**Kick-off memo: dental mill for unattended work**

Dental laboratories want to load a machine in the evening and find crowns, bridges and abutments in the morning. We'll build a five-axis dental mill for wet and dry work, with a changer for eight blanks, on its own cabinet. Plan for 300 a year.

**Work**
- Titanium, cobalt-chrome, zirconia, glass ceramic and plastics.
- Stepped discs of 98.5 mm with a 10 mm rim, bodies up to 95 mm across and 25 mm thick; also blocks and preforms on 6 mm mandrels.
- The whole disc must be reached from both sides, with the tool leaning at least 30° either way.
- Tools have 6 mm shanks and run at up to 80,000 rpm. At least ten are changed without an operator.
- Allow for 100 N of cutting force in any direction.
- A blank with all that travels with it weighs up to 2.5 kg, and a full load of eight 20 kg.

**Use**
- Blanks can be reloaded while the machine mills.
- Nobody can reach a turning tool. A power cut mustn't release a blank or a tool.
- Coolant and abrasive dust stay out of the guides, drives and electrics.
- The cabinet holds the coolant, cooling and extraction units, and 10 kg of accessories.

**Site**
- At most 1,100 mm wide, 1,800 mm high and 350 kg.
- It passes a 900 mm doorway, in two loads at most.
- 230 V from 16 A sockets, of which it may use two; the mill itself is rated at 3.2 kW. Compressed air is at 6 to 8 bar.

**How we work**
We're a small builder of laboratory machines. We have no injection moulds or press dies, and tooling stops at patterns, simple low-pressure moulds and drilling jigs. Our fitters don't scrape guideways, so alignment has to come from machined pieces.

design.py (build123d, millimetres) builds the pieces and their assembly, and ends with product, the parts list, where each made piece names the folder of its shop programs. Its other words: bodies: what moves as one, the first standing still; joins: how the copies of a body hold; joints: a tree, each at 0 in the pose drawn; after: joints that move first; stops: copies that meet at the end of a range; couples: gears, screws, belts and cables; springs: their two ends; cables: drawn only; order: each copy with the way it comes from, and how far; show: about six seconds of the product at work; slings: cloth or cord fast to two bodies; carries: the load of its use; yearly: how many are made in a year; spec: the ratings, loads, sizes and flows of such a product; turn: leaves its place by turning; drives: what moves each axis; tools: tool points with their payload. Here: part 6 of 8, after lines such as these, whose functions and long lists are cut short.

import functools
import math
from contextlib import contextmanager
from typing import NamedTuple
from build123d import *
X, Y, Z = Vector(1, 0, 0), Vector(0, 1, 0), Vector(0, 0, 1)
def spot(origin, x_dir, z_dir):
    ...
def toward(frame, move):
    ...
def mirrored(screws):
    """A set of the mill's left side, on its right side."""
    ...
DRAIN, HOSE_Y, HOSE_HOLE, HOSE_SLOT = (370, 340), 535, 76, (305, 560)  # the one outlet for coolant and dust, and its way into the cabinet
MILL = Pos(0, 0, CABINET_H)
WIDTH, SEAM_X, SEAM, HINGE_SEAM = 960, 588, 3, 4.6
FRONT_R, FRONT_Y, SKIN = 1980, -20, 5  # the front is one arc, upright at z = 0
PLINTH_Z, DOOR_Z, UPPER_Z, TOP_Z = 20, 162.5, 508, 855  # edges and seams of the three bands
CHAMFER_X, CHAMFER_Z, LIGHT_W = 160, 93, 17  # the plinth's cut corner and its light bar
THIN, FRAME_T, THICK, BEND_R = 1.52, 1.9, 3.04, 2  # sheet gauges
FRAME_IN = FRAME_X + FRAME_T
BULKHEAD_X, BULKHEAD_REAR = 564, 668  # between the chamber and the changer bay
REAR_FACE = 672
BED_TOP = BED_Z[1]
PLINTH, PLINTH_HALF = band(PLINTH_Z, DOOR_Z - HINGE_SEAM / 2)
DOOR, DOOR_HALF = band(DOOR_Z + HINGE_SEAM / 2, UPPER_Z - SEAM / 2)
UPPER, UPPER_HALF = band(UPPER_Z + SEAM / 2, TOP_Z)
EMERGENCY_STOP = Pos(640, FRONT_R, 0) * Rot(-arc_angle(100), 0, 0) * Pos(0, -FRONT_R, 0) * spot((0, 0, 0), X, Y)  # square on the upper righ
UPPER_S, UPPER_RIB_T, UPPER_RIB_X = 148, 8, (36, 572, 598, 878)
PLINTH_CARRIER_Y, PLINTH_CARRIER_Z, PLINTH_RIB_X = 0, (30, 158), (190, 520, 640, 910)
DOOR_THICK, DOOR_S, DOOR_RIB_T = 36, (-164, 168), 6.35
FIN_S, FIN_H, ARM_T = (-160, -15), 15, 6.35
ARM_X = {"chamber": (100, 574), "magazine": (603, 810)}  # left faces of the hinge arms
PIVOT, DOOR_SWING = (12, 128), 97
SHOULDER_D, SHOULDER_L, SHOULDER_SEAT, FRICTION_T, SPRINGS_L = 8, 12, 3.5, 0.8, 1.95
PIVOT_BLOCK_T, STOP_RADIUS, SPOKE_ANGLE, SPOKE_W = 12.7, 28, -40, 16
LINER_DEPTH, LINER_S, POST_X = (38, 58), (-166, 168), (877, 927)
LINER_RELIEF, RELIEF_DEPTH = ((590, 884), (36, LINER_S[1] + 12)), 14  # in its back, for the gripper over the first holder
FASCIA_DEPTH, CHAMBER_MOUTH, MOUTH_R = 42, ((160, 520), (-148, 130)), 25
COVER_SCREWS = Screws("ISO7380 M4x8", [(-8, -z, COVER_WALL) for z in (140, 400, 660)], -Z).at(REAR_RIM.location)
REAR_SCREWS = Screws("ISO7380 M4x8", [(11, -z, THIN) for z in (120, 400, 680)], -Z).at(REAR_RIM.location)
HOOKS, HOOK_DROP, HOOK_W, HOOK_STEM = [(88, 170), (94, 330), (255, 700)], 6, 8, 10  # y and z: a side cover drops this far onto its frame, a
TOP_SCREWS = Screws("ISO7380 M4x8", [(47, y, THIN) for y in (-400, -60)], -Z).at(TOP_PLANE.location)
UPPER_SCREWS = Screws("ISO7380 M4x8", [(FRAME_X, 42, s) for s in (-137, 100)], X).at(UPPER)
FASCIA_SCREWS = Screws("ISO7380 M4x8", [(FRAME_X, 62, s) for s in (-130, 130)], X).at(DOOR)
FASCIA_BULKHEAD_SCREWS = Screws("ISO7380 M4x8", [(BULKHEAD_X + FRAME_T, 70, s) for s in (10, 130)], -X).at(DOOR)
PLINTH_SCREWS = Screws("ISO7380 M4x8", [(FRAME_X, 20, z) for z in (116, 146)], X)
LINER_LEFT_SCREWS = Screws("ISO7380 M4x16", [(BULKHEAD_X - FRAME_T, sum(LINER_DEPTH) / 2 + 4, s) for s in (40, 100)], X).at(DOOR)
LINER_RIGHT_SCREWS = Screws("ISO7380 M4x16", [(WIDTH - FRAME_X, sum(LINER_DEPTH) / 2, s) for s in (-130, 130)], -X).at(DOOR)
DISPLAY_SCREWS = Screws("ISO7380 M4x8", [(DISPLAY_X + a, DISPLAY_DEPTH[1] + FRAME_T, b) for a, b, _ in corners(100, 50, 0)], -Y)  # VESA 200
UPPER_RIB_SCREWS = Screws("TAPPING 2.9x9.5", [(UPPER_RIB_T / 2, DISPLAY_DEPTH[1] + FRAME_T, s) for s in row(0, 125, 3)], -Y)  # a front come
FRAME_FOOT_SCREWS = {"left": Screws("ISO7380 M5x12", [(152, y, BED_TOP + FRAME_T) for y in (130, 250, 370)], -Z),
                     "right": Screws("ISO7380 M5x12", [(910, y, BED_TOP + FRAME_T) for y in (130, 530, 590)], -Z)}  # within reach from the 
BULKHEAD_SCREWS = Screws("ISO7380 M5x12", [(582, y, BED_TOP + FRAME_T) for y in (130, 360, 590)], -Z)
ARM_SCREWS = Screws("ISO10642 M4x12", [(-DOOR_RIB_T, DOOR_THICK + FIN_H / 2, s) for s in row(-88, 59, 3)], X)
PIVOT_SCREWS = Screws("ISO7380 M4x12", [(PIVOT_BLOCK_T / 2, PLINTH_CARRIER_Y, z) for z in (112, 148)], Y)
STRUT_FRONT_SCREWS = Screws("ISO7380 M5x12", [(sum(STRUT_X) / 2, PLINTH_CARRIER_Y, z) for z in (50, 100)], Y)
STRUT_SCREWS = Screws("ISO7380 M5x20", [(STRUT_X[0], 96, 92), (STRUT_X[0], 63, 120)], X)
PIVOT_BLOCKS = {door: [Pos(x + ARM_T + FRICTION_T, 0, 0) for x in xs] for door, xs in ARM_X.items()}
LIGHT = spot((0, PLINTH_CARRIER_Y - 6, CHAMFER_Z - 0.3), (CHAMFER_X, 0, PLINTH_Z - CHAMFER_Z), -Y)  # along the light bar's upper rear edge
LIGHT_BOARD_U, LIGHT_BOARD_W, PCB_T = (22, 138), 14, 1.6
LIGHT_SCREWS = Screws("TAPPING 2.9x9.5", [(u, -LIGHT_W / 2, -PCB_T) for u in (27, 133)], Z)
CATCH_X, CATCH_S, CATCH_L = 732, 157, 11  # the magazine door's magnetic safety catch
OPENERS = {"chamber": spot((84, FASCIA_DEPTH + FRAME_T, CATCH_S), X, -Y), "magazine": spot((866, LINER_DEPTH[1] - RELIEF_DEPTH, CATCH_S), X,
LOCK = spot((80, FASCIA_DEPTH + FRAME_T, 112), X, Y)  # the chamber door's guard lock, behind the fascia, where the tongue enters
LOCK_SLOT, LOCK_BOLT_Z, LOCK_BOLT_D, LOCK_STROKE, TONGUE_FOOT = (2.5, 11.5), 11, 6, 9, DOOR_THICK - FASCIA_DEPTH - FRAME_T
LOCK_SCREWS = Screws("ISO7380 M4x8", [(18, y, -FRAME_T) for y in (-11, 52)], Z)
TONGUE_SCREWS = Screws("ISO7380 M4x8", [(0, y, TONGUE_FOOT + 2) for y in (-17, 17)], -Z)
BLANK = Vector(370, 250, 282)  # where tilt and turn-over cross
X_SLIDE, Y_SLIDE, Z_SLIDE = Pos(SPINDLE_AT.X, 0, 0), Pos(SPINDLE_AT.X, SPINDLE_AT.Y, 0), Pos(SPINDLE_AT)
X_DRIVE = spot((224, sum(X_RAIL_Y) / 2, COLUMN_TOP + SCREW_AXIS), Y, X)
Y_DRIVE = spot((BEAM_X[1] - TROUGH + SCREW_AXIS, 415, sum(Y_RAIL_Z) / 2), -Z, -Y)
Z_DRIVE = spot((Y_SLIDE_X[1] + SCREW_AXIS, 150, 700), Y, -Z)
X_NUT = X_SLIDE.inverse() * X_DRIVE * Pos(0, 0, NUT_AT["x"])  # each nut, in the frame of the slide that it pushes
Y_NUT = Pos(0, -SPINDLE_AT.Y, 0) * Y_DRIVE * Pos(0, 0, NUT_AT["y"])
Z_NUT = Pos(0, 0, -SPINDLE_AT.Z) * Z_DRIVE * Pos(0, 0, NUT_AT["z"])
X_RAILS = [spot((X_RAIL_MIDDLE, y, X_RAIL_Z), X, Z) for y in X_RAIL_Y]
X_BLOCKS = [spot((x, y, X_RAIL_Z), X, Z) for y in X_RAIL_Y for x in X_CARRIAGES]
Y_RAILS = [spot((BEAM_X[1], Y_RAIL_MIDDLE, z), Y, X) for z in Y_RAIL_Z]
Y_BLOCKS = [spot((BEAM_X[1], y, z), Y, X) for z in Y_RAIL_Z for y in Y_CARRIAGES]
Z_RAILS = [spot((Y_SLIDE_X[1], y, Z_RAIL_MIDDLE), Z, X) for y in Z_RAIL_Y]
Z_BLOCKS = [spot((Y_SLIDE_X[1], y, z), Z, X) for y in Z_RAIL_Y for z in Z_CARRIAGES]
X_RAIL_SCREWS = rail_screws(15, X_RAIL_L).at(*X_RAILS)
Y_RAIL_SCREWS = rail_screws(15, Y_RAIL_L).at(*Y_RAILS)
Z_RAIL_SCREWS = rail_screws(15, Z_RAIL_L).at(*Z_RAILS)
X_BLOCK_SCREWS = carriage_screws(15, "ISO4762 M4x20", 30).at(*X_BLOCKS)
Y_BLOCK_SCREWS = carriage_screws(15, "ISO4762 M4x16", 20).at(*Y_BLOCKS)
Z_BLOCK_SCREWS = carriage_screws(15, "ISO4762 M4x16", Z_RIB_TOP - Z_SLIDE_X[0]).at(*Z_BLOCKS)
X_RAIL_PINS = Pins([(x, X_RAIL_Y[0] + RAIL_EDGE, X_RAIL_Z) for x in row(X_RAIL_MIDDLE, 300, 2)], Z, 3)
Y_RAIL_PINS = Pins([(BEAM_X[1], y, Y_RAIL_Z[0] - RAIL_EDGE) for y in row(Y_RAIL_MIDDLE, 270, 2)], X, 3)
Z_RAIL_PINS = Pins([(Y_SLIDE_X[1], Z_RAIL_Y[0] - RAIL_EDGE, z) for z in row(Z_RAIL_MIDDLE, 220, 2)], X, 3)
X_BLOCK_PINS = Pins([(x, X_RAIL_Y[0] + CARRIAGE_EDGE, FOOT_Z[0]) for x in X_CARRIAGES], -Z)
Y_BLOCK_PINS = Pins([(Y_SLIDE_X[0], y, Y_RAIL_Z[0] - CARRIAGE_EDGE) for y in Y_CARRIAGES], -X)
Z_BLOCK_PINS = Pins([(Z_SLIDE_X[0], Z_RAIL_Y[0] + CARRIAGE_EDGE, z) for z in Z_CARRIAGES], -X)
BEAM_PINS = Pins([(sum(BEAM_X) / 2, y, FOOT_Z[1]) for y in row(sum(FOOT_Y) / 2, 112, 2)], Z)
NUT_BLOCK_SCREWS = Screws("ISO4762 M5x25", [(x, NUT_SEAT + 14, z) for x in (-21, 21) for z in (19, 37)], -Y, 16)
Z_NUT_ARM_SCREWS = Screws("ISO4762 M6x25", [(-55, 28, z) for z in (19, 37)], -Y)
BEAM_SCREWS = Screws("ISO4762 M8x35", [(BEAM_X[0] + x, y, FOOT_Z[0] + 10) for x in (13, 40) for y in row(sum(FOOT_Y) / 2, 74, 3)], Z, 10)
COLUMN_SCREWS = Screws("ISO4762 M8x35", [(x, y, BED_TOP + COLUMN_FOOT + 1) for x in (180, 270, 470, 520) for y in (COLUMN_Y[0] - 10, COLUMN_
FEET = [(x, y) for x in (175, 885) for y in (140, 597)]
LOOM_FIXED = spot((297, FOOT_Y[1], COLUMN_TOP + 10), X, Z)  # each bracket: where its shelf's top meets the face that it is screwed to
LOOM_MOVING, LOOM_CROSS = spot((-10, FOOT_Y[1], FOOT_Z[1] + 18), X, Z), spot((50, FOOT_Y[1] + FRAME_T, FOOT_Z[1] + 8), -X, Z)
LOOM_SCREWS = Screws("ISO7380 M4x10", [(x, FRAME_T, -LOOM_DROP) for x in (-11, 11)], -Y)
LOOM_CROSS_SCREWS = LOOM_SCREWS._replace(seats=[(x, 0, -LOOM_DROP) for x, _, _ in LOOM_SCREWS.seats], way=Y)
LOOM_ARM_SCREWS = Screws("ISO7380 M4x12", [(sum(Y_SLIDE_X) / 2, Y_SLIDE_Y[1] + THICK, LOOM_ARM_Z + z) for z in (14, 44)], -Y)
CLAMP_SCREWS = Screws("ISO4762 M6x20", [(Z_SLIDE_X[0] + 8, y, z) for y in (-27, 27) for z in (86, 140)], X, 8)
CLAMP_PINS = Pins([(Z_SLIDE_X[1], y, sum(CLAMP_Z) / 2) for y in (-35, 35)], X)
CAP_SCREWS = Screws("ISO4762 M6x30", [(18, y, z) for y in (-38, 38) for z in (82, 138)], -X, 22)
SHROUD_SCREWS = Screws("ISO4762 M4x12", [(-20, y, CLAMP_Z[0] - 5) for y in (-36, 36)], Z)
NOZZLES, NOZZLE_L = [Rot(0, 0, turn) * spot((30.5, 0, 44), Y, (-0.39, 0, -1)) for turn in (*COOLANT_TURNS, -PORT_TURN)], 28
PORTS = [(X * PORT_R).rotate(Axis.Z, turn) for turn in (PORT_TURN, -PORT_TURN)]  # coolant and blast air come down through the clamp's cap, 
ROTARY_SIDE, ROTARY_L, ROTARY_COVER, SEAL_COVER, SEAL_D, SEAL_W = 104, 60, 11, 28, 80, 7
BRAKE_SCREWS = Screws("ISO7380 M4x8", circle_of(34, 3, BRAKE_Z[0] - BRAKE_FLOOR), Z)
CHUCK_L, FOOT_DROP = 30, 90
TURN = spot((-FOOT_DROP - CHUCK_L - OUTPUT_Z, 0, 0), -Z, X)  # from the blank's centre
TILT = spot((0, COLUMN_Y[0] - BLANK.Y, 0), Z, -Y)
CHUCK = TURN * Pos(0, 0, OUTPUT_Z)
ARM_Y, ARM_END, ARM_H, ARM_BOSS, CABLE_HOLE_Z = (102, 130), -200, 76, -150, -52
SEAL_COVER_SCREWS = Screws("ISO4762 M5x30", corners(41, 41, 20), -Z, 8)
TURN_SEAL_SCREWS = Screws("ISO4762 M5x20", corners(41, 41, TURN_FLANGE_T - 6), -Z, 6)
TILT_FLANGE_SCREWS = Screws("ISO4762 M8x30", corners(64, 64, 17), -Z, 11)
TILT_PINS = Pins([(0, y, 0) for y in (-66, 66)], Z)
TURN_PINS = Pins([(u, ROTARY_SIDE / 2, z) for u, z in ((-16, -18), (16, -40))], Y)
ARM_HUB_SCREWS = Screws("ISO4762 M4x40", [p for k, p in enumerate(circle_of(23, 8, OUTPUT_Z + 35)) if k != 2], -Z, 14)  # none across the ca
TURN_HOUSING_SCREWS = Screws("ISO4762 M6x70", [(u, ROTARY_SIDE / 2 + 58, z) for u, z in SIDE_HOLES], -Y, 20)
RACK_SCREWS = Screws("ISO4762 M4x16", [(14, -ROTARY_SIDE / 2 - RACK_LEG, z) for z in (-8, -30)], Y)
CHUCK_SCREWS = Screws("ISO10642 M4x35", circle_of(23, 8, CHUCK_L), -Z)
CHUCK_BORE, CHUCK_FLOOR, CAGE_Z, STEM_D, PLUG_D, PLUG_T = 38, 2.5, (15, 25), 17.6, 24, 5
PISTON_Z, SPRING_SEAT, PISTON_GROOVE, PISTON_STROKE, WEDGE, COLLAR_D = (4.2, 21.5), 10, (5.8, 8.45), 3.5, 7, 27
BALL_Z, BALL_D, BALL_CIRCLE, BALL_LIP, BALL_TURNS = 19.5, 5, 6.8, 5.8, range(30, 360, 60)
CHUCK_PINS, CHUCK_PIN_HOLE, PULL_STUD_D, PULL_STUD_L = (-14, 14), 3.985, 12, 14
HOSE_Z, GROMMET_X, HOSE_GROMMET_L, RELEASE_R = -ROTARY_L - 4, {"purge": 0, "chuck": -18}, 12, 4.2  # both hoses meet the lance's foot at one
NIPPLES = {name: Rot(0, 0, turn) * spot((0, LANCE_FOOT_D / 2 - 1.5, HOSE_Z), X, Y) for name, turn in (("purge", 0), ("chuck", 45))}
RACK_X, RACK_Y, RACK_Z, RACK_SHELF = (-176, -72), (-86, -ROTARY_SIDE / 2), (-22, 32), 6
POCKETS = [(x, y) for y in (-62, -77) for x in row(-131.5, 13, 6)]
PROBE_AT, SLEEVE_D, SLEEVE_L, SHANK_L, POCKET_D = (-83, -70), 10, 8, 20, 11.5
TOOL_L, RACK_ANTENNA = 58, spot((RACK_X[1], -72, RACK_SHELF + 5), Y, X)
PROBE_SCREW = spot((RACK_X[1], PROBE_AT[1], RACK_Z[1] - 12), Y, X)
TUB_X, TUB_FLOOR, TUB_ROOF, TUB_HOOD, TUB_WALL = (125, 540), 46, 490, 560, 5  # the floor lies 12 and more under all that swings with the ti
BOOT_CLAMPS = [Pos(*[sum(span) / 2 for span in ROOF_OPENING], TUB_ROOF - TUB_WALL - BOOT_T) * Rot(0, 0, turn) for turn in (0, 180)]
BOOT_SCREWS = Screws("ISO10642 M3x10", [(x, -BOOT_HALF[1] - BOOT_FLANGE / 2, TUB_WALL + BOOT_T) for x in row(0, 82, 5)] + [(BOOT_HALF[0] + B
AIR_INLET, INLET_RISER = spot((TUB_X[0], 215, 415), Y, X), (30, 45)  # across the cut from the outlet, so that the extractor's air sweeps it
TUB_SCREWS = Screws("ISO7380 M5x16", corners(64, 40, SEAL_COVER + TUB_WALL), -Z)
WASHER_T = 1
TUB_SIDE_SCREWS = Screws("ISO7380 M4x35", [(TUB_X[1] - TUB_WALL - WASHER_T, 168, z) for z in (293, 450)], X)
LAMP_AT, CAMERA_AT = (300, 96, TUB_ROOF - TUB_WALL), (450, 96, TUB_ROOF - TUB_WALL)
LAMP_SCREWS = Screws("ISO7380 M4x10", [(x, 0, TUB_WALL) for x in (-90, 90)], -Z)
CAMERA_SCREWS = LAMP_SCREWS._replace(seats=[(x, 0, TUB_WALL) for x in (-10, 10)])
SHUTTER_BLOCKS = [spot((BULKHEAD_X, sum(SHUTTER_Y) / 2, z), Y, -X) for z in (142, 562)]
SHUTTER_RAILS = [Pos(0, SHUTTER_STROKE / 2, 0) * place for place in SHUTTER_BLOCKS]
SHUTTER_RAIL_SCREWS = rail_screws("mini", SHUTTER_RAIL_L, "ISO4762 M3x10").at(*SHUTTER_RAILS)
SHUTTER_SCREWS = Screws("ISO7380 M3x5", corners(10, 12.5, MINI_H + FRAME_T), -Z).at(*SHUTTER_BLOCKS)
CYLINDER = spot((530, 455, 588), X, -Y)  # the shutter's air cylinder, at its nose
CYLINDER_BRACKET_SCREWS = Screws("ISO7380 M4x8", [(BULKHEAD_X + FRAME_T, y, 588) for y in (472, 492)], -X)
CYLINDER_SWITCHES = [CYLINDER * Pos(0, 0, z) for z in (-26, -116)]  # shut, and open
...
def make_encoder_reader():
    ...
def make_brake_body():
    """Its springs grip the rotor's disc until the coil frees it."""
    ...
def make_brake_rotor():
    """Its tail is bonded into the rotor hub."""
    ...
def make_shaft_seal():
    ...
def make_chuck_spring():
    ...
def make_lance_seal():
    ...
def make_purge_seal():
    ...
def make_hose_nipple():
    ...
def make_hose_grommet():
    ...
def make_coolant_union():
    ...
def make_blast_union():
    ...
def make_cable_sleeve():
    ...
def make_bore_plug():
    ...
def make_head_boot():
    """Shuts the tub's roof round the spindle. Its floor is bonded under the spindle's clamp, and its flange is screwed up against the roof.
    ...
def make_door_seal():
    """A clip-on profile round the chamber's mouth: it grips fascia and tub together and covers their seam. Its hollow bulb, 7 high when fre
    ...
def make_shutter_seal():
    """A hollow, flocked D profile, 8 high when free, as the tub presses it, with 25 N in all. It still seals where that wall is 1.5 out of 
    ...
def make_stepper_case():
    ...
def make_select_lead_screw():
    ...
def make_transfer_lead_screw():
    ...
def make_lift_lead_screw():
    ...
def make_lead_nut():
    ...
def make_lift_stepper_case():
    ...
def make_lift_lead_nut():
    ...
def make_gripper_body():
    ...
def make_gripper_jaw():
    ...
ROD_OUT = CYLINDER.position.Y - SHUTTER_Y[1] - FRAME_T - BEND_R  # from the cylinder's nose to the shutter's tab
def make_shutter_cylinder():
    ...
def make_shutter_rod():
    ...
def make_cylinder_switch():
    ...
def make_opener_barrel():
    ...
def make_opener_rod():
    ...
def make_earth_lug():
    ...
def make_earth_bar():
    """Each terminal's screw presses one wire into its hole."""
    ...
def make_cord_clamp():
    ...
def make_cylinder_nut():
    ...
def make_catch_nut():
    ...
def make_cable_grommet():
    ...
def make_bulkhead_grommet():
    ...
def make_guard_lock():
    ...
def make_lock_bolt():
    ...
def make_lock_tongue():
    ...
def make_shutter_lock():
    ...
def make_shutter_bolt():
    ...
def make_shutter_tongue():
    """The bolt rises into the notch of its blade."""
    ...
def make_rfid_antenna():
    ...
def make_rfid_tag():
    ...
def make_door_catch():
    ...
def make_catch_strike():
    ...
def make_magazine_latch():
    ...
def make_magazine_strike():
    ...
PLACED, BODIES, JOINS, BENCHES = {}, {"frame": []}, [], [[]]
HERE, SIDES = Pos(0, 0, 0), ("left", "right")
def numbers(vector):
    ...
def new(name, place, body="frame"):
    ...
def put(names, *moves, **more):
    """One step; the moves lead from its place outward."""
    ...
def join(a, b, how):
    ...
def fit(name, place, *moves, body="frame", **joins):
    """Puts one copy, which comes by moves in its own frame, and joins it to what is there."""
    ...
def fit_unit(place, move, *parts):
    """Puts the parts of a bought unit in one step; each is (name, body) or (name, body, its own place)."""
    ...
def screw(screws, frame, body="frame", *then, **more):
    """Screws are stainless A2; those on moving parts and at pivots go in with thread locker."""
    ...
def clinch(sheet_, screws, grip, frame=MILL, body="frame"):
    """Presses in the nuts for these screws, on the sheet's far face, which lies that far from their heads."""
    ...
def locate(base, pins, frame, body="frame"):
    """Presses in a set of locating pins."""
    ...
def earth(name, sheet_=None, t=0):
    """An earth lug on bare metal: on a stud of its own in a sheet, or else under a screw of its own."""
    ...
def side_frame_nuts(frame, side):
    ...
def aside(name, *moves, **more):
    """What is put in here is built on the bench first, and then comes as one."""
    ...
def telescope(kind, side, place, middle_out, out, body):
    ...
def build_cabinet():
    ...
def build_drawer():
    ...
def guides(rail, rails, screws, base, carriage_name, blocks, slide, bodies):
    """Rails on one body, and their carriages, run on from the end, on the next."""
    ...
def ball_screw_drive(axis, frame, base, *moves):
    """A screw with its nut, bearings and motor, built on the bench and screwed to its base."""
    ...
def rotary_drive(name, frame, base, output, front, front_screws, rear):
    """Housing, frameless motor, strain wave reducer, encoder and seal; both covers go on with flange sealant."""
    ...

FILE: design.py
def turn_cover(frame, body):
    """With the lance that feeds the chuck."""
    cover = fit("Turn cover", frame, body=body)
    with aside("lance", toward(frame, Z * 20)):
        foot = fit("Lance foot", frame, body=body, glue=cover)
        for nipple in NIPPLES.values():
            fit("Hose nipple", frame * nipple, Z * 12, body=body, glue=foot)
        for name in ("Purge tube", "Air lance"):
            fit(name, frame, Z * 100, body=body, glue=foot)
    for x in GROMMET_X.values():
        fit("Hose grommet", frame * spot((x, ROTARY_SIDE / 2 - HOSE_GROMMET_L, HOSE_Z), X, Y), Z * 20, body=body, press=cover)


def tilt_cover(frame, body):
    """With the brake, whose rotor is bonded into the hub as the cover goes on, and the sleeve that keeps the cables off the rotor."""
    cover = fit("Tilt cover", frame, body=body)
    _, disc = fit_unit(frame, Z * 30, ("Brake body", body), ("Brake rotor", "tilt rotor"))
    screw(BRAKE_SCREWS, frame, body)
    fit("Cable sleeve", frame, Z * 20, body=body, glue=cover)
    join(disc, "Rotor hub-1", "glue")


def build_holder(name, place, body, frame, load, *moves, **more):
    with aside(name, *moves, **more):
        fit(frame, place, body=body)
        if frame == "Block frame":
            with aside(f"{name} carrier", toward(place, -Y * 30)):
                carrier = fit("Block carrier", place, body=body)
                for x in CARRIER_SEATS:
                    fit("Key pin", place * Pos(x + KEY_X, 0, CARRIER_Z[1] + KEY_PROUD - KEY_L), Z * 10, body=body, press=carrier)
            screw(CARRIER_SCREWS, place, body)
            for x, piece in load:
                fit(piece, place * Pos(x, 0, CARRIER_Z[1]), Z * 14, -Y * 30, body=body)
                fit("Set screw", place * spot((x, -8, CARRIER_Z[1] - 6), X, -Y), Z * 12, body=body)
        else:
            fit(load, place, -Y * 30, body=body)
            fit("Clamp ring", place, -Y * 20, body=body)
            screw(RING_SCREWS, place, body)
        foot = fit("Holder foot", place, -Z * 20, body=body)
        screw(FOOT_SCREWS, place, body)
        for x in CHUCK_PINS:
            fit("Foot bush", place * Pos(x, 0, -FOOT_DROP), -Z * 10, body=body, press=foot)
        fit("Pull stud", place * Pos(0, 0, -FOOT_DROP), -Z * 20, body=body)
        stud = place * spot((HOLDER_SIDE, 0, 0), Y, X)
        fit("RFID tag", stud, Z * 5, body=body, glue=fit("Grip stud", stud, Z * 20, body=body))
    return foot


def build_arm():
    """The tilt arm with the turn-over drive, the chuck and the tool rack; it is lowered through the tub's roof."""
    centre, arm = MILL * Pos(BLANK), "tilt arm"
    chuck = centre * CHUCK
    with aside("tilt arm", -Y * 30, Z * 300):
        with aside("turn-over drive"):
            housing = rotary_drive("turn", centre * TURN, arm, "chuck", "Turn seal cover", TURN_SEAL_SCREWS, turn_cover)
            locate(housing, TURN_PINS, centre * TURN, arm)
        with aside("chuck", X * 40):
            cage = fit("Ball cage", chuck, body="chuck")
            for y in CHUCK_PINS:
                fit("Chuck pin", chuck * Pos(0, y, CAGE_Z[1]), Z * 12, body="chuck", press=cage)
            balls = {fit("Chuck ball", chuck * Rot(0, 0, turn) * Pos(BALL_CIRCLE, 0, BALL_Z), X * 30, body="chuck"): toward(chuck * Rot(0, 0, turn), X) for turn in BALL_TURNS}
            fit("Chuck spring", chuck, -Z * 20, body="chuck")
            with aside("piston", -X * 30, aside={ball: numbers(out * -0.3) for ball, out in balls.items()}):
                piston = fit("Chuck piston", chuck, body="chuck piston")
                plug = fit("Piston plug", chuck * Pos(0, 0, PISTON_Z[0]), -Z * 12, body="chuck piston", press=piston)
                fit("Purge seal", chuck * Pos(0, 0, PISTON_Z[0]), -Z * 12, body="chuck piston", press=plug)
                fit("Piston seal", chuck * Pos(0, 0, sum(PISTON_GROOVE) / 2), -Z * 15, body="chuck piston")
            with aside("chuck body", -X * 30):
                fit("Lance seal", chuck, Z * 30, body="chuck", press=fit("Chuck body", chuck, body="chuck"))
        screw(CHUCK_SCREWS, chuck, "chuck")
        crank = fit("Tilt arm", centre, Y * 30, body=arm)
        screw(TURN_HOUSING_SCREWS, centre * TURN, arm)
        fit("Seal sleeve", centre * TILT, -Z * 20, body=arm, glue=crank)
        fit("Bore plug", centre * spot((ARM_END, sum(ARM_Y) / 2, 0), Y, X), -Z * 12, body=arm, press=crank)
        rack = fit("Tool rack", centre, -Y * 20, body=arm)
        screw(RACK_SCREWS, centre * TURN, arm)
        fit("Tool probe", centre * Pos(*PROBE_AT, RACK_Z[1]), Z * 50, body=arm)
        fit("Set screw", centre * PROBE_SCREW, Z * 12, body=arm)
        fit("RFID antenna", centre * RACK_ANTENNA, Z * 12, body=arm, glue=rack)
        pockets = [fit("Tool pocket", centre * Pos(x, y, RACK_Z[1]), Z * 20, body=arm, glue=rack) for x, y in POCKETS]
        for (x, y), pocket in list(zip(POCKETS, pockets))[1:]:
            fit("Milling tool", centre * Pos(x, y, RACK_Z[1] + SHANK_L), Z * 40, body=arm, press=pocket)
    screw(ARM_HUB_SCREWS, centre * TILT, arm)
    released = {ball: numbers(out * (PULL_STUD_D / 2 + BALL_D / 2 + 0.05 - BALL_CIRCLE)) for ball, out in balls.items()} | {copy: [PISTON_STROKE, 0, 0] for copy in BODIES["chuck piston"]}
    build_holder("holder in the chuck", MILL * spot(BLANK, -Y, X), "chuck", "Disc frame", "Zirconia disc", X * 16, Z * 300, aside=released)


def build_head():
    """Saddle, Y and Z slides and spindle, built on the bench and lowered onto the X carriages."""
    saddle, cross, ram = MILL * X_SLIDE, MILL * Y_SLIDE, MILL * Z_SLIDE
    with aside("head", Z * 300):
        foot = fit("Saddle foot", saddle, body="x slide")
        for pins in (X_BLOCK_PINS, BEAM_PINS):
            locate(foot, pins, saddle, "x slide")
        beam = fit("Saddle beam", saddle, Z * 20, body="x slide")
        screw(BEAM_SCREWS, saddle, "x slide")
        locate(beam, Y_RAIL_PINS, saddle, "x slide")
        guides("Y rail", Y_RAILS, Y_RAIL_SCREWS, saddle, "Carriage", [Y_BLOCKS[k] for k in (1, 0, 3, 2)], cross, ("x slide", "y slide"))
        ball_screw_drive("y", saddle * Y_DRIVE, "x slide", X * 100)
        with aside("y slide", X * 20):
            plate = fit("Y slide", cross, body="y slide")
            for pins in (Y_BLOCK_PINS, Z_RAIL_PINS):
                locate(plate, pins, cross, "y slide")
        screw(Y_BLOCK_SCREWS, cross, "y slide")
        screw(NUT_BLOCK_SCREWS, cross * Y_NUT, "y slide")
        guides("Z rail", Z_RAILS, Z_RAIL_SCREWS, cross, "Carriage", [Z_BLOCKS[k] for k in (1, 0, 3, 2)], ram, ("y slide", "z slide"))
        with aside("z slide", X * 30):
            plate = fit("Z slide", ram, body="z slide")
            for pins in (Z_BLOCK_PINS, CLAMP_PINS):
                locate(plate, pins, ram, "z slide")
            clamp = fit("Spindle clamp", ram, X * 20, body="z slide")
            screw(CLAMP_SCREWS, ram, "z slide")
        screw(Z_BLOCK_SCREWS, ram, "z slide")
        ball_screw_drive("z", cross * Z_DRIVE, "y slide", X * 100)
        screw(Z_NUT_ARM_SCREWS, ram * Z_NUT, "z slide")
        housing, shaft = fit_unit(ram, X * 80, ("Spindle housing", "z slide"), ("Spindle shaft", "spindle"))
        join(housing, clamp, "clamp")
        fit("Clamp cap", ram, X * 50, body="z slide", clamp=housing)
        screw(CAP_SCREWS, ram, "z slide")
        shroud = fit("Nose shroud", ram, -Z * 80, body="z slide")
        screw(SHROUD_SCREWS, ram, "z slide")
        for port, union in zip(PORTS, ("Coolant union", "Blast union")):
            pipe = fit("Feed pipe", ram * Pos(port), Z * 200, body="z slide", glue=shroud)
            fit(union, ram * Pos(port), Z * 40, body="z slide", clamp=pipe)
        for nozzle in NOZZLES:
            fit("Nozzle", ram * nozzle, Z * 40, body="z slide", glue=shroud)
        fit("Milling tool", ram * Pos(0, 0, 16), -Z * 30, body="spindle", clamp=shaft)  # the collet that grips it is part of the shaft
    screw(X_BLOCK_SCREWS, saddle, "x slide")
    screw(NUT_BLOCK_SCREWS, saddle * X_NUT, "x slide")
    for place, screws, way, body in ((MILL * LOOM_FIXED, LOOM_SCREWS, Y, "frame"), (saddle * LOOM_MOVING, LOOM_SCREWS, Y, "x slide"), (saddle * LOOM_CROSS, LOOM_CROSS_SCREWS, -Y, "x slide")):
        fit("Loom bracket", place, way * 20, body=body)
        screw(screws, place, body)
    fit("Loom arm", cross, Y * 20, body="y slide")
    screw(LOOM_ARM_SCREWS, cross, "y slide")
    return clamp


def build_electrics():
    """The left frame with the electrics plate."""
    with aside("left frame", -X * 200):
        plate = fit("Electrics plate", MILL)
        fit("Cable grommet", MILL, X * 20, snap=plate)
        for name in UNITS:
            for place in unit_places(name):
                fit(name, MILL * place, Z * 20)
        screw(UNIT_SCREWS.at(*[place for name in UNITS for place in unit_places(name)]), MILL)
        for seat in VALVE_BOARD_SCREWS.seats:
            fit("Board spacer", MILL * VALVE_BOARD * Pos(*seat[:2], 0), Z * 20)
        fit("Valve board", MILL * VALVE_BOARD, Z * 90)
        screw(VALVE_BOARD_SCREWS, MILL * VALVE_BOARD)
        for y, z in STANDOFFS:
            fit("Standoff", MILL * spot((FRAME_IN, y, z), Y, X), -Z * 20)
        screw(STANDOFF_PLATE_SCREWS, MILL)
        fit("Earth bar", MILL * EARTH_BAR, Z * 20)
        screw(UNIT_SCREWS, MILL * EARTH_BAR)
        with aside("left frame with its nuts", -X * 200):
            frame = fit("Left frame", MILL)
            side_frame_nuts(frame, "left")
            earth("frame", frame, FRAME_T)
        screw(STANDOFF_FRAME_SCREWS, MILL)
    screw(FRAME_FOOT_SCREWS["left"], MILL)


def build_tub():
    with aside("tub", Z * 520):
        tub = fit("Tub", MILL)
        fit("Drain fitting", MILL * Pos(*DRAIN, TUB_FLOOR), -Z * 20, weld=tub)
        fit("Air inlet", MILL * AIR_INLET, -Z * 20, weld=tub)
        for name, at, screws in (("Chamber lamp", LAMP_AT, LAMP_SCREWS), ("Camera", CAMERA_AT, CAMERA_SCREWS)):
            fit(name, MILL * Pos(at), -Z * 100, -Y * 150)
            screw(screws, MILL * Pos(at))
    screw(TUB_SCREWS, MILL * Pos(BLANK) * TILT)  # with sealant on the tilt flange and under the heads
    fit("Chip screen", MILL * Pos(*DRAIN, TUB_FLOOR + TUB_WALL), Z * 500, rests=tub)
    return tub

def build_bulkhead(tub):
    """The bulkhead with the shutter, the chamber's fascia and the bay's liner."""
    cylinder, front = MILL * CYLINDER, MILL * DOOR
    with aside("bulkhead", Z * 700):
        wall = fit("Bulkhead", MILL)
        for screws in (SHUTTER_RAIL_SCREWS, TUB_SIDE_SCREWS, STRUT_SCREWS, SHUTTER_LOCK_SCREWS.at(SHUTTER_LOCK)):
            clinch(wall, screws, BULKHEAD_X + FRAME_T - Vector(screws.seats[0]).X)
        fit("Bulkhead grommet", MILL, X * 20, snap=wall)
        guides("Shutter rail", SHUTTER_RAILS, SHUTTER_RAIL_SCREWS, MILL, "Small carriage", SHUTTER_BLOCKS, MILL, ("frame", "shutter"))
        lock = MILL * SHUTTER_LOCK
        _, bolt = fit_unit(lock, Z * 20, ("Shutter lock", "frame"), ("Shutter bolt", "shutter bolt"))
        screw(SHUTTER_LOCK_SCREWS, lock)
        put([new("Shutter tongue", lock, "shutter")], Y * 30, -X * 30, aside={bolt: numbers(toward(lock, Y * LOCK_STROKE))})
        shutter = fit("Shutter", MILL, -X * 20, body="shutter")
        screw(SHUTTER_SCREWS, MILL, "shutter")
        screw(SHUTTER_TONGUE_SCREWS, lock, "shutter")
        fit("Shutter seal", MILL, -X * 20, body="shutter", glue=shutter)
        with aside("shutter cylinder", Y * 20, -X * 60):
            clinch(fit("Cylinder bracket", MILL), CYLINDER_BRACKET_SCREWS, FRAME_T + THICK)
            barrel, _ = fit_unit(cylinder, -Z * 150, ("Shutter cylinder", "frame"), ("Shutter rod", "shutter"))
            for place in CYLINDER_SWITCHES:
                fit("Cylinder switch", MILL * place, Y * 25, snap=barrel)
            fit("Cylinder nut", cylinder * Pos(0, 0, THICK), Z * 150)
        screw(CYLINDER_BRACKET_SCREWS, MILL)
        fit("Rod nut", cylinder * Pos(0, 0, ROD_OUT + FRAME_T), Z * 15, body="shutter")
        with aside("fascia", -X * 30):
            fascia = fit("Chamber fascia", front)
            for screws in (FASCIA_SCREWS, FASCIA_BULKHEAD_SCREWS):
                clinch(fascia, screws, 2 * FRAME_T)
            fit_unit(front * LOCK, Z * 20, ("Guard lock", "frame"), ("Lock bolt", "lock bolt"))
            screw(LOCK_SCREWS, front * LOCK)
            fit_unit(front * OPENERS["chamber"], -Z * 20, ("Opener barrel", "frame"), ("Opener rod", "chamber opener"))
            fit("Opener nut", front * OPENERS["chamber"] * Pos(0, 0, FRAME_T), Z * 10)
        screw(FASCIA_BULKHEAD_SCREWS, MILL)
        liner = fit("Bay liner", front, X * 40)
        screw(LINER_LEFT_SCREWS, MILL, "frame", -X * 100, Y * 700)
        fit("Bay post", front, -Y * 20, glue=liner)
        catch = front * spot((CATCH_X, FASCIA_DEPTH, CATCH_S), X, Y)
        fit("Door catch", catch, -Z * 40)
        fit("Catch nut", catch * Pos(0, 0, LINER_DEPTH[1] - RELIEF_DEPTH - FASCIA_DEPTH), Z * 40)
        fit_unit(front * OPENERS["magazine"], -Z * 20, ("Opener barrel", "frame"), ("Opener rod", "magazine opener"))
    screw(BULKHEAD_SCREWS, MILL)
    screw(FASCIA_SCREWS, MILL)
    for seat in TUB_SIDE_SCREWS.seats:
        put([new("Tub spacer", MILL * spot(Vector(seat) + X * (WASHER_T + TUB_WALL), Y, X))], Z * (TUB_ROOF + 30 - seat[2]), -Y * 60, Z * 200)
    put([new("Tub washer", MILL * spot(seat, Y, X)) for seat in TUB_SIDE_SCREWS.seats], -X * 50, -Z * 30, -Y * 400)
    screw(TUB_SIDE_SCREWS, MILL, "frame", Vector(-150, -10, -30), -Y * 400)
    fit("Door seal", front, -Y * 30, clamp=[fascia, tub])


def lead_nut(axis, nut, name="Lead nut"):
    fit(name, nut, Z * 20, body=axis)
    screw(LEAD_NUT_SCREWS, nut, axis)


def lead_screw(axis, motor, base, case_name="Stepper case"):
    with aside(f"{axis} motor", toward(motor, -Z * 500)):
        fit_unit(motor, None, (case_name, base), (f"{axis.capitalize()} lead screw", f"{axis} screw"))
        fit("Motor plate", motor, Z * 500, body=base)
        screw(STEPPER_SCREWS, motor, base)
    screw(MOTOR_PLATE_SCREWS, motor, base)


def build_changer():
    beam, lift = MILL * SELECT, MILL * LIFT
    with aside("changer", X * 450):
        fit("Changer deck", MILL)
        guides("Select rail", SELECT_RAILS, SELECT_RAIL_SCREWS, MILL, "Small carriage", SELECT_BLOCKS, beam, ("frame", "select"))
        fit("Changer beam", beam, -Z * 40, body="select")
        screw(SELECT_BLOCK_SCREWS, beam, "select")
        lead_nut("select", beam * SELECT_NUT)
        lead_screw("select", MILL * SELECT_MOTOR, "frame")
        guides("Transfer rail", [TRANSFER_RAIL], TRANSFER_RAIL_SCREWS, beam, "Small carriage", TRANSFER_BLOCKS, beam, ("select", "transfer"))
        fit("Transfer slide", beam, -Y * 30, body="transfer")
        screw(TRANSFER_BLOCK_SCREWS, beam, "transfer")
        lead_nut("transfer", beam * TRANSFER_NUT)
        lead_screw("transfer", beam * TRANSFER_MOTOR, "select")
        fit("Lift guide", beam, -Y * 30, body="transfer")
        screw(GUIDE_SCREWS, beam, "transfer")
        guides("Lift rail", [LIFT_RAIL], LIFT_RAIL_SCREWS, beam, "Small carriage", LIFT_BLOCKS, lift, ("transfer", "lift"))
        fit("Lift slide", lift, -Y * 20, body="lift")
        screw(LIFT_BLOCK_SCREWS, lift, "lift")
        with aside("lift nut arm", -X * 60):
            fit("Lift nut arm", lift, body="lift")
            lead_nut("lift", lift * LIFT_NUT, "Lift lead nut")
        screw(NUT_ARM_SCREWS, lift, "lift")
        lead_screw("lift", beam * LIFT_MOTOR, "transfer", "Lift stepper case")
        arm = fit("Gripper arm", lift, -Z * 5, -Y * 50, body="lift")
        screw(GRIPPER_ARM_SCREWS, lift, "lift")
        fit("RFID antenna", lift * GRIPPER_ANTENNA, Z * 20, body="lift", glue=arm)
        fit_unit(lift, Z * 30, ("Gripper body", "lift"), *[("Gripper jaw", f"jaw {k + 1}", lift * jaw) for k, jaw in enumerate(JAWS)])
        screw(GRIPPER_SCREWS, lift, "lift")
        for k, jaw in enumerate(JAWS):
            fit("Gripper finger", lift * jaw, Y * 20, body=f"jaw {k + 1}")
            screw(FINGER_SCREWS, lift * jaw, f"jaw {k + 1}")
    screw(DECK_LEFT_SCREWS, MILL)


def build_door(door, frame):
    """Pivot blocks on the plinth's carrier, and the door on them."""
    body = f"{door} door"
    for place in PIVOT_BLOCKS[door]:
        pivot = fit("Pivot block", MILL * place, Y * 20)
        fit("Stop pin", MILL * place * spot((PIVOT_BLOCK_T - 20, *door_stop()), Y, X), -Z * 14, press=pivot)
    screw(PIVOT_SCREWS.at(*PIVOT_BLOCKS[door]), MILL)
    with aside(body, -X * 10, Z * 250):
        skin = fit(f"{door.capitalize()} door skin", frame, body=body)
        if door == "chamber":
            fit("Window pane", frame, -Y * 20, body=body, glue=skin)
        ribs = [fit("Door rib", frame * Pos(x, 0, 0), Y * 20, body=body, glue=skin) for x in ARM_X[door]]
        with aside(f"{door} door pan", toward(frame, Y * 60)):
            pan = fit(f"{door.capitalize()} door pan", frame, body=body, glue=ribs)
            if door == "chamber":
                fit("Inner pane", frame, Y * 20, body=body, glue=pan)
                clinch(pan, TONGUE_SCREWS, 2 + THIN, frame * LOCK, body)
                fit("Lock tongue", frame * LOCK, Z * 10, body=body)
                screw(TONGUE_SCREWS, frame * LOCK, body)
            else:
                fit("Catch strike", frame * spot((CATCH_X, DOOR_THICK, CATCH_S), X, Y), Z * 10, body=body, glue=pan)
        for x in ARM_X[door]:
            arm = fit("Hinge arm", frame * Pos(x, 0, 0), Y * 30, body=body)
            screw(ARM_SCREWS, frame * Pos(x, 0, 0), body)
            for face, way in ((x + ARM_T, X), (x, -X)):
                fit("Friction washer", MILL * spot((face, *PIVOT), Y, way), Z * 10, body=body, glue=arm)
    for x in ARM_X[door]:
        washer = MILL * spot((x - FRICTION_T, *PIVOT), Y, -X)
        fit("Disc springs", washer, Z * 10)
        fit("Shoulder screw", washer * Pos(0, 0, SPRINGS_L), Z * 25)


def build_front():
    with aside("plinth and doors", -Y * 700, aside={"Lock bolt-1": [LOCK_STROKE, 0, 0]}):
        carrier = fit("Plinth carrier", MILL)
        for screws in (PLINTH_SCREWS, mirrored(PLINTH_SCREWS)):
            clinch(carrier, screws, FRAME_T + THICK)
        ribs = [fit("Plinth rib", MILL * Pos(x, 0, 0), -Y * 20, glue=carrier) for x in PLINTH_RIB_X]
        build_door("magazine", MILL * Pos(0, *PIVOT) * Rot(DOOR_SWING, 0, 0) * Pos(0, *PIVOT).inverse() * DOOR)
        build_door("chamber", MILL * DOOR)
        fit("Plinth strut", MILL, -Z * 130)
        screw(STRUT_FRONT_SCREWS, MILL)
        fit("Right plinth", MILL * PLINTH, X * 400, glue=ribs[2:])
        skin = fit("Left plinth", MILL * PLINTH, -Y * 30, glue=ribs[:2])
        with aside("light bar", -Y * 40):
            fit("Light bar", MILL * LIGHT, glue=skin)
            fit("Light board", MILL * LIGHT * Pos(sum(LIGHT_BOARD_U) / 2, -LIGHT_W / 2, -PCB_T), -Z * 10)
            screw(LIGHT_SCREWS, MILL * LIGHT)
    for screws in (PLINTH_SCREWS, mirrored(PLINTH_SCREWS)):
        screw(screws, MILL)
    for seat in STRUT_SCREWS.seats:  # in under the plinth
        screw(STRUT_SCREWS._replace(seats=[seat]), MILL, "frame", Z * (PLINTH_Z / 2 - seat[2]), -Y * 150)
    upper = MILL * UPPER
    with aside("display front", toward(upper, -Y * 80)):
        carrier = fit("Upper carrier", upper)
        for screws in (UPPER_SCREWS, mirrored(UPPER_SCREWS)):
            clinch(carrier, screws, 2 * FRAME_T)
        fit("Panel computer", upper, -Y * 20)
        screw(DISPLAY_SCREWS, upper)
        for name, xs in (("Display front", UPPER_RIB_X[:2]), ("Upper right front", UPPER_RIB_X[2:])):
            with aside(f"{name.lower()} with its ribs", toward(upper, -Y * 40)):
                skin = fit(name, upper)
                for x in xs:
                    fit("Upper rib", upper * Pos(x, 0, 0), Y * 30, glue=skin)
                if name == "Display front":
                    with aside("display pane", toward(upper, -Y * 20)):
                        fit("Touch foil", upper, Y * 10, glue=fit("Display pane", upper, glue=skin))
                else:
                    fit("Stop ring", upper * EMERGENCY_STOP, -Z * 10)
                    fit("Emergency stop", upper * EMERGENCY_STOP, -Z * 60)
                    fit("Stop nut", upper * EMERGENCY_STOP * Pos(0, 0, SKIN + 0.1), Z * 50)
            screw(UPPER_RIB_SCREWS.at(*[Pos(x, 0, 0) for x in xs]), upper)
    for screws in (UPPER_SCREWS, mirrored(UPPER_SCREWS)):
        screw(screws, MILL)


def build_covers():
    for name, way, screws in (("Left cover", -X, COVER_SCREWS), ("Right cover", X, mirrored(COVER_SCREWS))):
        with aside(name.lower(), Vector(0, 2, HOOK_DROP), way * 60):
            cover = fit(name, MILL)
            for y, z in HOOKS:
                fit("Cover hook", MILL * spot((WIDTH * (1 + way.X) / 2, y, z), -way, Z), X * 20, glue=cover)
        screw(screws, MILL)
    with aside("rear cover", Y * 100):
        cover = fit("Rear cover", MILL)
        fit("Fan", MILL, -Y * 30)
        screw(FAN_SCREWS, MILL)
        fit("Mains inlet", MILL, Y * 40, snap=cover)
        fit("Network socket", MILL * spot((NETWORK_AT[0], REAR_FACE, NETWORK_AT[1]), X, Y), Z * 30, snap=cover)
        fit("Air regulator", MILL, Y * 20)
        screw(REGULATOR_SCREWS, MILL)
        earth("rear cover", cover, THIN)
    with aside("top cover", Y * 30, Z * 150):
        earth("top cover", fit("Top cover", MILL), THIN)
    for screws in (REAR_SCREWS, TOP_SCREWS):
        screw(screws, MILL)
        screw(mirrored(screws), MILL)


def build_mill(table):
    with aside("bed", Z * 50):
        fit("Bed", MILL)
        for x, y in FEET:
            fit("Levelling foot", MILL * Pos(x, y, 0), -Z * 40, rests=table)
    column = fit("Column", MILL, Z * 30)
    screw(COLUMN_SCREWS, MILL)
    locate(column, TILT_PINS, MILL * Pos(BLANK) * TILT)
    locate(column, X_RAIL_PINS, MILL)
    with aside("tilt drive", -Y * 120):
        rotary_drive("tilt", MILL * Pos(BLANK) * TILT, "frame", "tilt arm", "Tilt flange", SEAL_COVER_SCREWS, tilt_cover)
    screw(TILT_FLANGE_SCREWS, MILL * Pos(BLANK) * TILT)
    guides("X rail", X_RAILS, X_RAIL_SCREWS, MILL, "Carriage", [X_BLOCKS[k] for k in (1, 0, 3, 2)], MILL * X_SLIDE, ("frame", "x slide"))
    ball_screw_drive("x", MILL * X_DRIVE, "frame", Z * 100)
    build_electrics()
    tub = build_tub()
    build_arm()
    with aside("boot", -Z * 55, X * 27, -Y * 450):
        boot = fit("Head boot", MILL)
        for place in BOOT_CLAMPS:
            fit("Boot clamp", MILL * place, (X - Y) * 40, glue=boot)
    screw(BOOT_SCREWS.at(*BOOT_CLAMPS), MILL)
    join(boot, build_head(), "glue")
    build_bulkhead(tub)
    with aside("drip pan", Z * 40, X * 400):
        fit("Pan outlet", MILL * Pos(*PAN_DRAIN, BED_TOP), -Z * 10, glue=fit("Drip pan", MILL))
    bay = MILL * Pos(MAGAZINE_X, 0, 0)
    with aside("cradle", Z * 25, -Y * 700):
        cradle = fit("Magazine cradle", bay)
        for screws in SLIDE_SCREWS:
            clinch(cradle, screws.at(Pos(MAGAZINE_X, 0, 0)), 1 + THICK)
        for side, rail, screws in zip(SIDES, SLIDES, SLIDE_SCREWS):
            telescope("Magazine", side, bay * rail, MIDDLE_OUT, MAGAZINE_OUT, "magazine")
            screw(screws, bay, "frame", screws.way * -50, Z * 400)
        fit("Magazine latch", bay, Z * 40)
        screw(SWITCH_SCREWS, bay)
    screw(CRADLE_SCREWS, bay)
    fit("Valve block", MILL * VALVES, Z * 60)
    screw(VALVE_SCREWS, MILL * VALVES)
    fit("Spindle inverter", MILL * INVERTER, Z * 60)
    screw(INVERTER_SCREWS, MILL * INVERTER)
    earth("bed")
    with aside("inverter hood", Z * 130, X * 200):
        clinch(fit("Inverter hood", MILL), INVERTER_HOOD_SCREWS, FRAME_T + THIN)
    build_changer()
    with aside("right frame", X * 80):
        side_frame_nuts(fit("Right frame", MILL), "right")
    for screws in (FRAME_FOOT_SCREWS["right"], DECK_RIGHT_SCREWS, LINER_RIGHT_SCREWS, INVERTER_HOOD_SCREWS):
        screw(screws, MILL)
    build_front()
    build_covers()
    with aside("tray", -Y * 560):
        tray = fit("Magazine tray", MILL * MAGAZINE, body="magazine")
        fit("Magazine strike", MILL * MAGAZINE, Y * 10, body="magazine")
        screw(STRIKE_SCREWS, MILL * MAGAZINE, "magazine")
    for screws in TRAY_SCREWS:
        screw(screws, MILL * MAGAZINE, "magazine")
    loads = {0: ("Disc frame", "Zirconia disc"), 1: ("Block frame", [(x, "Ceramic block") for x in CARRIER_SEATS]), 3: ("Disc frame", "Milled disc"),
             4: ("Block frame", [(0, "Abutment preform")]), 5: ("Metal disc frame", "Titanium disc")}
    for k, load in loads.items():
        foot = build_holder(f"holder {k + 1}", MILL * MAGAZINE * Pos(0, NESTS[k], HOLDER_Z), "magazine", *load, Z * 200)
        join(foot, tray, "rests")


cabinet_top = build_cabinet()
build_drawer()
build_mill(cabinet_top)


def copies(name, shape):
    return [place * shape for place in PLACED[name]]


if __name__ == "__main__":
    assembly = Compound(children=[
        *copies("Cabinet top", make_cabinet_top()),  # Cabinet top
        *copies("Cabinet left side", make_cabinet_left_side()),  # Cabinet left side
        *copies("Cabinet right side", make_cabinet_right_side()),  # Cabinet right side
        *copies("Cabinet floor", make_cabinet_floor()),  # Cabinet floor
        *copies("Cabinet divider", make_cabinet_divider()),  # Cabinet divider
        *copies("Cabinet back", make_cabinet_back()),  # Cabinet back
        *copies("Cabinet shelf", make_cabinet_shelf()),  # Cabinet shelf
        *copies("Drawer surround", make_drawer_surround()),  # Drawer surround
        *copies("Cabinet left door", make_cabinet_left_door()),  # Cabinet left door
        *copies("Cabinet right door", make_cabinet_right_door()),  # Cabinet right door
        *copies("Drawer front", make_drawer_front()),  # Drawer front
        *copies("Drawer left side", make_drawer_left_side()),  # Drawer left side
        *copies("Drawer right side", make_drawer_right_side()),  # Drawer right side
        *copies("Drawer back", make_drawer_back()),  # Drawer back
        *copies("Drawer bottom", make_drawer_bottom()),  # Drawer bottom
        *copies("Runner batten", make_runner_batten()),  # Runner batten
        *copies("Foam insert", make_foam_insert()),  # Foam insert
        *copies("Display front", make_display_front()),  # Display front
        *copies("Upper right front", make_upper_right_front()),  # Upper right front
        *copies("Chamber door skin", make_chamber_door_skin()),  # Chamber door skin
        *copies("Magazine door skin", make_magazine_door_skin()),  # Magazine door skin
        *copies("Left plinth", make_left_plinth()),  # Left plinth
        *copies("Right plinth", make_right_plinth()),  # Right plinth
        *copies("Display pane", make_display_pane()),  # Display pane
        *copies("Window pane", make_window_pane()),  # Window pane
        *copies("Inner pane", make_inner_pane()),  # Inner pane
        *copies("Light bar", make_light_bar()),  # Light bar
        *copies("Left cover", make_left_cover()),  # Left cover
        *copies("Right cover", make_right_cover()),  # Right cover
        *copies("Upper rib", make_upper_rib()),  # Upper rib
        *copies("Plinth rib", make_plinth_rib()),  # Plinth rib
        *copies("Bay liner", make_bay_liner()),  # Bay liner
        *copies("Bay post", make_bay_post()),  # Bay post
        *copies("Cover hook", make_cover_hook()),  # Cover hook
        *copies("Chamber door pan", make_chamber_door_pan()),  # Chamber door pan
        *copies("Magazine door pan", make_magazine_door_pan()),  # Magazine door pan
        *copies("Electrics plate", make_electrics_plate()),  # Electrics plate
        *copies("Upper carrier", make_upper_carrier()),  # Upper carrier
        *copies("Plinth carrier", make_plinth_carrier()),  # Plinth carrier
        *copies("Chamber fascia", make_chamber_fascia()),  # Chamber fascia
        *copies("Top cover", make_top_cover()),  # Top cover
        *copies("Rear cover", make_rear_cover()),  # Rear cover
        *copies("Left frame", make_left_frame()),  # Left frame
        *copies("Right frame", make_right_frame()),  # Right frame
        *copies("Bulkhead", make_bulkhead()),  # Bulkhead
        *copies("Magazine cradle", make_magazine_cradle()),  # Magazine cradle
        *copies("Cylinder bracket", make_cylinder_bracket()),  # Cylinder bracket
        *copies("Loom bracket", make_loom_bracket()),  # Loom bracket
        *copies("Loom arm", make_loom_arm()),  # Loom arm
        *copies("Shutter", make_shutter()),  # Shutter
        *copies("Chip screen", make_chip_screen()),  # Chip screen
        *copies("Nozzle", make_nozzle()),  # Nozzle
        *copies("Air lance", make_air_lance()),  # Air lance
        *copies("Clamp ring", make_clamp_ring()),  # Clamp ring
        *copies("Block carrier", make_block_carrier()),  # Block carrier
        *copies("Purge tube", make_purge_tube()),  # Purge tube
        *copies("Feed pipe", make_feed_pipe()),  # Feed pipe
        *copies("Boot clamp", make_boot_clamp()),  # Boot clamp
        *copies("Top stiffener", make_top_stiffener()),  # Top stiffener
        *copies("Bed", make_bed()),  # Bed
        *copies("Column", make_column()),  # Column
        *copies("Pivot block", make_pivot_block()),  # Pivot block
        *copies("Door rib", make_door_rib()),  # Door rib
        *copies("Hinge arm", make_hinge_arm()),  # Hinge arm
        *copies("Saddle foot", make_saddle_foot()),  # Saddle foot
        *copies("Saddle beam", make_saddle_beam()),  # Saddle beam
        *copies("Y slide", make_y_slide()),  # Y slide
        *copies("Z slide", make_z_slide()),  # Z slide
        *copies("Spindle clamp", make_spindle_clamp()),  # Spindle clamp
        *copies("Clamp cap", make_clamp_cap()),  # Clamp cap
        *copies("Drive housing", make_drive_housing()),  # Drive housing
        *copies("Z drive bracket", make_z_drive_bracket()),  # Z drive bracket
        *copies("Bearing retainer", make_bearing_retainer()),  # Bearing retainer

        *copies("End block", make_end_block()),  # End block
        *copies("Nut block", make_nut_block()),  # Nut block
        *copies("Z nut arm", make_z_nut_arm()),  # Z nut arm
        *copies("Rotary housing", make_rotary_housing()),  # Rotary housing
        *copies("Rotor hub", make_rotor_hub()),  # Rotor hub
        *copies("Turn cover", make_turn_cover()),  # Turn cover
        *copies("Tilt cover", make_tilt_cover()),  # Tilt cover
        *copies("Turn seal cover", make_turn_seal_cover()),  # Turn seal cover
        *copies("Tilt flange", make_tilt_flange()),  # Tilt flange
        *copies("Tilt arm", make_tilt_arm()),  # Tilt arm
        *copies("Changer deck", make_changer_deck()),  # Changer deck
        *copies("Motor plate", make_motor_plate()),  # Motor plate
        *copies("Changer beam", make_changer_beam()),  # Changer beam
        *copies("Transfer slide", make_transfer_slide()),  # Transfer slide
        *copies("Lift guide", make_lift_guide()),  # Lift guide
        *copies("Lift slide", make_lift_slide()),  # Lift slide
        *copies("Lift nut arm", make_lift_nut_arm()),  # Lift nut arm
        *copies("Gripper arm", make_gripper_arm()),  # Gripper arm
        *copies("Gripper finger", make_gripper_finger()),  # Gripper finger
        *copies("Tool rack", make_tool_rack()),  # Tool rack
        *copies("Plinth strut", make_plinth_strut()),  # Plinth strut
        *copies("Disc frame", make_disc_frame()),  # Disc frame
        *copies("Block frame", make_block_frame()),  # Block frame
        *copies("Metal disc frame", make_disc_frame()),  # Metal disc frame
        *copies("Holder foot", make_holder_foot()),  # Holder foot
        *copies("Chuck body", make_chuck_body()),  # Chuck body
        *copies("Ball cage", make_ball_cage()),  # Ball cage
        *copies("Chuck piston", make_chuck_piston()),  # Chuck piston
        *copies("Seal sleeve", make_seal_sleeve()),  # Seal sleeve
        *copies("Pull stud", make_pull_stud()),  # Pull stud
        *copies("Grip stud", make_grip_stud()),  # Grip stud
        *copies("Piston plug", make_piston_plug()),  # Piston plug
        *copies("Lance foot", make_lance_foot()),  # Lance foot
        *copies("Magazine tray", make_magazine_tray()),  # Magazine tray
        *copies("Nose shroud", make_nose_shroud()),  # Nose shroud
        *copies("Belt guard", make_belt_guard()),  # Belt guard
        *copies("Tub", make_tub()),  # Tub
        *copies("Drip pan", make_drip_pan()),  # Drip pan
        *copies("Inverter hood", make_inverter_hood()),  # Inverter hood
        *copies("Light board", make_light_board()),  # Light board
        *copies("Valve board", make_valve_board()),  # Valve board
        *copies("X rail", make_x_rail()),  # X rail
        *copies("Y rail", make_y_rail()),  # Y rail
        *copies("Z rail", make_z_rail()),  # Z rail
        *copies("Carriage", make_carriage()),  # Carriage
        *copies("Select rail", make_select_rail()),  # Select rail
        *copies("Transfer rail", make_transfer_rail()),  # Transfer rail
        *copies("Lift rail", make_lift_rail()),  # Lift rail
        *copies("Shutter rail", make_shutter_rail()),  # Shutter rail
        *copies("Small carriage", make_small_carriage()),  # Small carriage
        *copies("X ball screw", make_x_ball_screw()),  # X ball screw
        *copies("Y ball screw", make_y_ball_screw()),  # Y ball screw
        *copies("Z ball screw", make_z_ball_screw()),  # Z ball screw
        *copies("Ball nut", make_ball_nut()),  # Ball nut
        *copies("Fixed bearing inner", make_fixed_bearing_inner()),  # Fixed bearing inner
        *copies("Fixed bearing outer", make_fixed_bearing_outer()),  # Fixed bearing outer
        *copies("End bearing inner", make_end_bearing_inner()),  # End bearing inner
        *copies("End bearing outer", make_end_bearing_outer()),  # End bearing outer
        *copies("Lock nut", make_lock_nut()),  # Lock nut
        *copies("Buffer ring", make_buffer_ring()),  # Buffer ring
        *copies("Bellows coupling", make_bellows_coupling()),  # Bellows coupling
        *copies("Servo case", make_servo_case()),  # Servo case
        *copies("Servo shaft", make_servo_shaft()),  # Servo shaft
        *copies("Brake servo case", make_brake_servo_case()),  # Brake servo case
        *copies("Brake servo shaft", make_brake_servo_shaft()),  # Brake servo shaft
        *copies("Screw pulley", make_screw_pulley()),  # Screw pulley
        *copies("Motor pulley", make_motor_pulley()),  # Motor pulley
        *copies("Toothed belt", make_toothed_belt()),  # Toothed belt
        *copies("Spindle housing", make_spindle_housing()),  # Spindle housing
        *copies("Spindle shaft", make_spindle_shaft()),  # Spindle shaft
        *copies("Milling tool", make_milling_tool()),  # Milling tool
        *copies("Tool probe", make_tool_probe()),  # Tool probe
        *copies("Reducer housing", make_reducer_housing()),  # Reducer housing
        *copies("Reducer output", make_reducer_output()),  # Reducer output
        *copies("Reducer input", make_reducer_input()),  # Reducer input
        *copies("Torque motor stator", make_torque_motor_stator()),  # Torque motor stator
        *copies("Torque motor rotor", make_torque_motor_rotor()),  # Torque motor rotor
        *copies("Encoder ring", make_encoder_ring()),  # Encoder ring
        *copies("Encoder reader", make_encoder_reader()),  # Encoder reader
        *copies("Brake body", make_brake_body()),  # Brake body
        *copies("Brake rotor", make_brake_rotor()),  # Brake rotor
        *copies("Shaft seal", make_shaft_seal()),  # Shaft seal
        *copies("Chuck spring", make_chuck_spring()),  # Chuck spring
        *copies("Lance seal", make_lance_seal()),  # Lance seal
        *copies("Purge seal", make_purge_seal()),  # Purge seal
        *copies("Hose nipple", make_hose_nipple()),  # Hose nipple
        *copies("Coolant union", make_coolant_union()),  # Coolant union
        *copies("Blast union", make_blast_union()),  # Blast union
        *copies("Hose grommet", make_hose_grommet()),  # Hose grommet
        *copies("Cable sleeve", make_cable_sleeve()),  # Cable sleeve
        *copies("Tool pocket", make_tool_pocket()),  # Tool pocket
        *copies("Head boot", make_head_boot()),  # Head boot
        *copies("Door seal", make_door_seal()),  # Door seal
        *copies("Shutter seal", make_shutter_seal()),  # Shutter seal
        *copies("Cable grommet", make_cable_grommet()),  # Cable grommet
        *copies("Bulkhead grommet", make_bulkhead_grommet()),  # Bulkhead grommet
        *copies("Earth lug", make_earth_lug()),  # Earth lug
        *copies("Earth bar", make_earth_bar()),  # Earth bar
        *copies("Cord clamp", make_cord_clamp()),  # Cord clamp
        *copies("Bore plug", make_bore_plug()),  # Bore plug
        *copies("Stepper case", make_stepper_case()),  # Stepper case
        *copies("Select lead screw", make_select_lead_screw()),  # Select lead screw
        *copies("Transfer lead screw", make_transfer_lead_screw()),  # Transfer lead screw
        *copies("Lead nut", make_lead_nut()),  # Lead nut
        *copies("Lift stepper case", make_lift_stepper_case()),  # Lift stepper case
        *copies("Lift lead screw", make_lift_lead_screw()),  # Lift lead screw
        *copies("Lift lead nut", make_lift_lead_nut()),  # Lift lead nut
        *copies("Gripper body", make_gripper_body()),  # Gripper body
        *copies("Gripper jaw", make_gripper_jaw()),  # Gripper jaw
        *copies("Shutter cylinder", make_shutter_cylinder()),  # Shutter cylinder
        *copies("Shutter rod", make_shutter_rod()),  # Shutter rod
        *copies("Cylinder nut", make_cylinder_nut()),  # Cylinder nut
        *copies("Cylinder switch", make_cylinder_switch()),  # Cylinder switch
        *copies("Opener barrel", make_opener_barrel()),  # Opener barrel
        *copies("Opener rod", make_opener_rod()),  # Opener rod
        *copies("Guard lock", make_guard_lock()),  # Guard lock
        *copies("Lock bolt", make_lock_bolt()),  # Lock bolt
        *copies("Lock tongue", make_lock_tongue()),  # Lock tongue
        *copies("Shutter lock", make_shutter_lock()),  # Shutter lock
        *copies("Shutter bolt", make_shutter_bolt()),  # Shutter bolt
        *copies("Shutter tongue", make_shutter_tongue()),  # Shutter tongue
        *copies("Catch nut", make_catch_nut()),  # Catch nut
        *copies("Door catch", make_door_catch()),  # Door catch
        *copies("Catch strike", make_catch_strike()),  # Catch strike
        *copies("Magazine latch", make_magazine_latch()),  # Magazine latch
        *copies("Magazine strike", make_magazine_strike()),  # Magazine strike
        *copies("RFID antenna", make_rfid_antenna()),  # RFID antenna
        *copies("RFID tag", make_rfid_tag()),  # RFID tag
        *copies("Foot bush", make_foot_bush()),  # Foot bush
        *copies("Chuck pin", make_chuck_pin()),  # Chuck pin
        *copies("Magazine fixed rail", make_magazine_fixed_rail()),  # Magazine fixed rail
        *copies("Magazine middle rail", make_magazine_middle_rail()),  # Magazine middle rail
        *copies("Magazine moving rail", make_magazine_moving_rail()),  # Magazine moving rail
        *copies("Runner fixed rail", make_runner_fixed_rail()),  # Runner fixed rail
        *copies("Runner middle rail", make_runner_middle_rail()),  # Runner middle rail
        *copies("Runner moving rail", make_runner_moving_rail()),  # Runner moving rail
        *copies("Cup hinge arm", make_cup_hinge_arm()),  # Cup hinge arm
        *copies("Cup hinge cup", make_cup_hinge_cup()),  # Cup hinge cup
        *copies("Dowel", make_dowel()),  # Dowel
        *copies("Shoulder screw", make_shoulder_screw()),  # Shoulder screw
        *copies("Friction washer", make_friction_washer()),  # Friction washer
        *copies("Disc springs", make_disc_springs()),  # Disc springs
        *copies("Levelling foot", make_levelling_foot()),  # Levelling foot
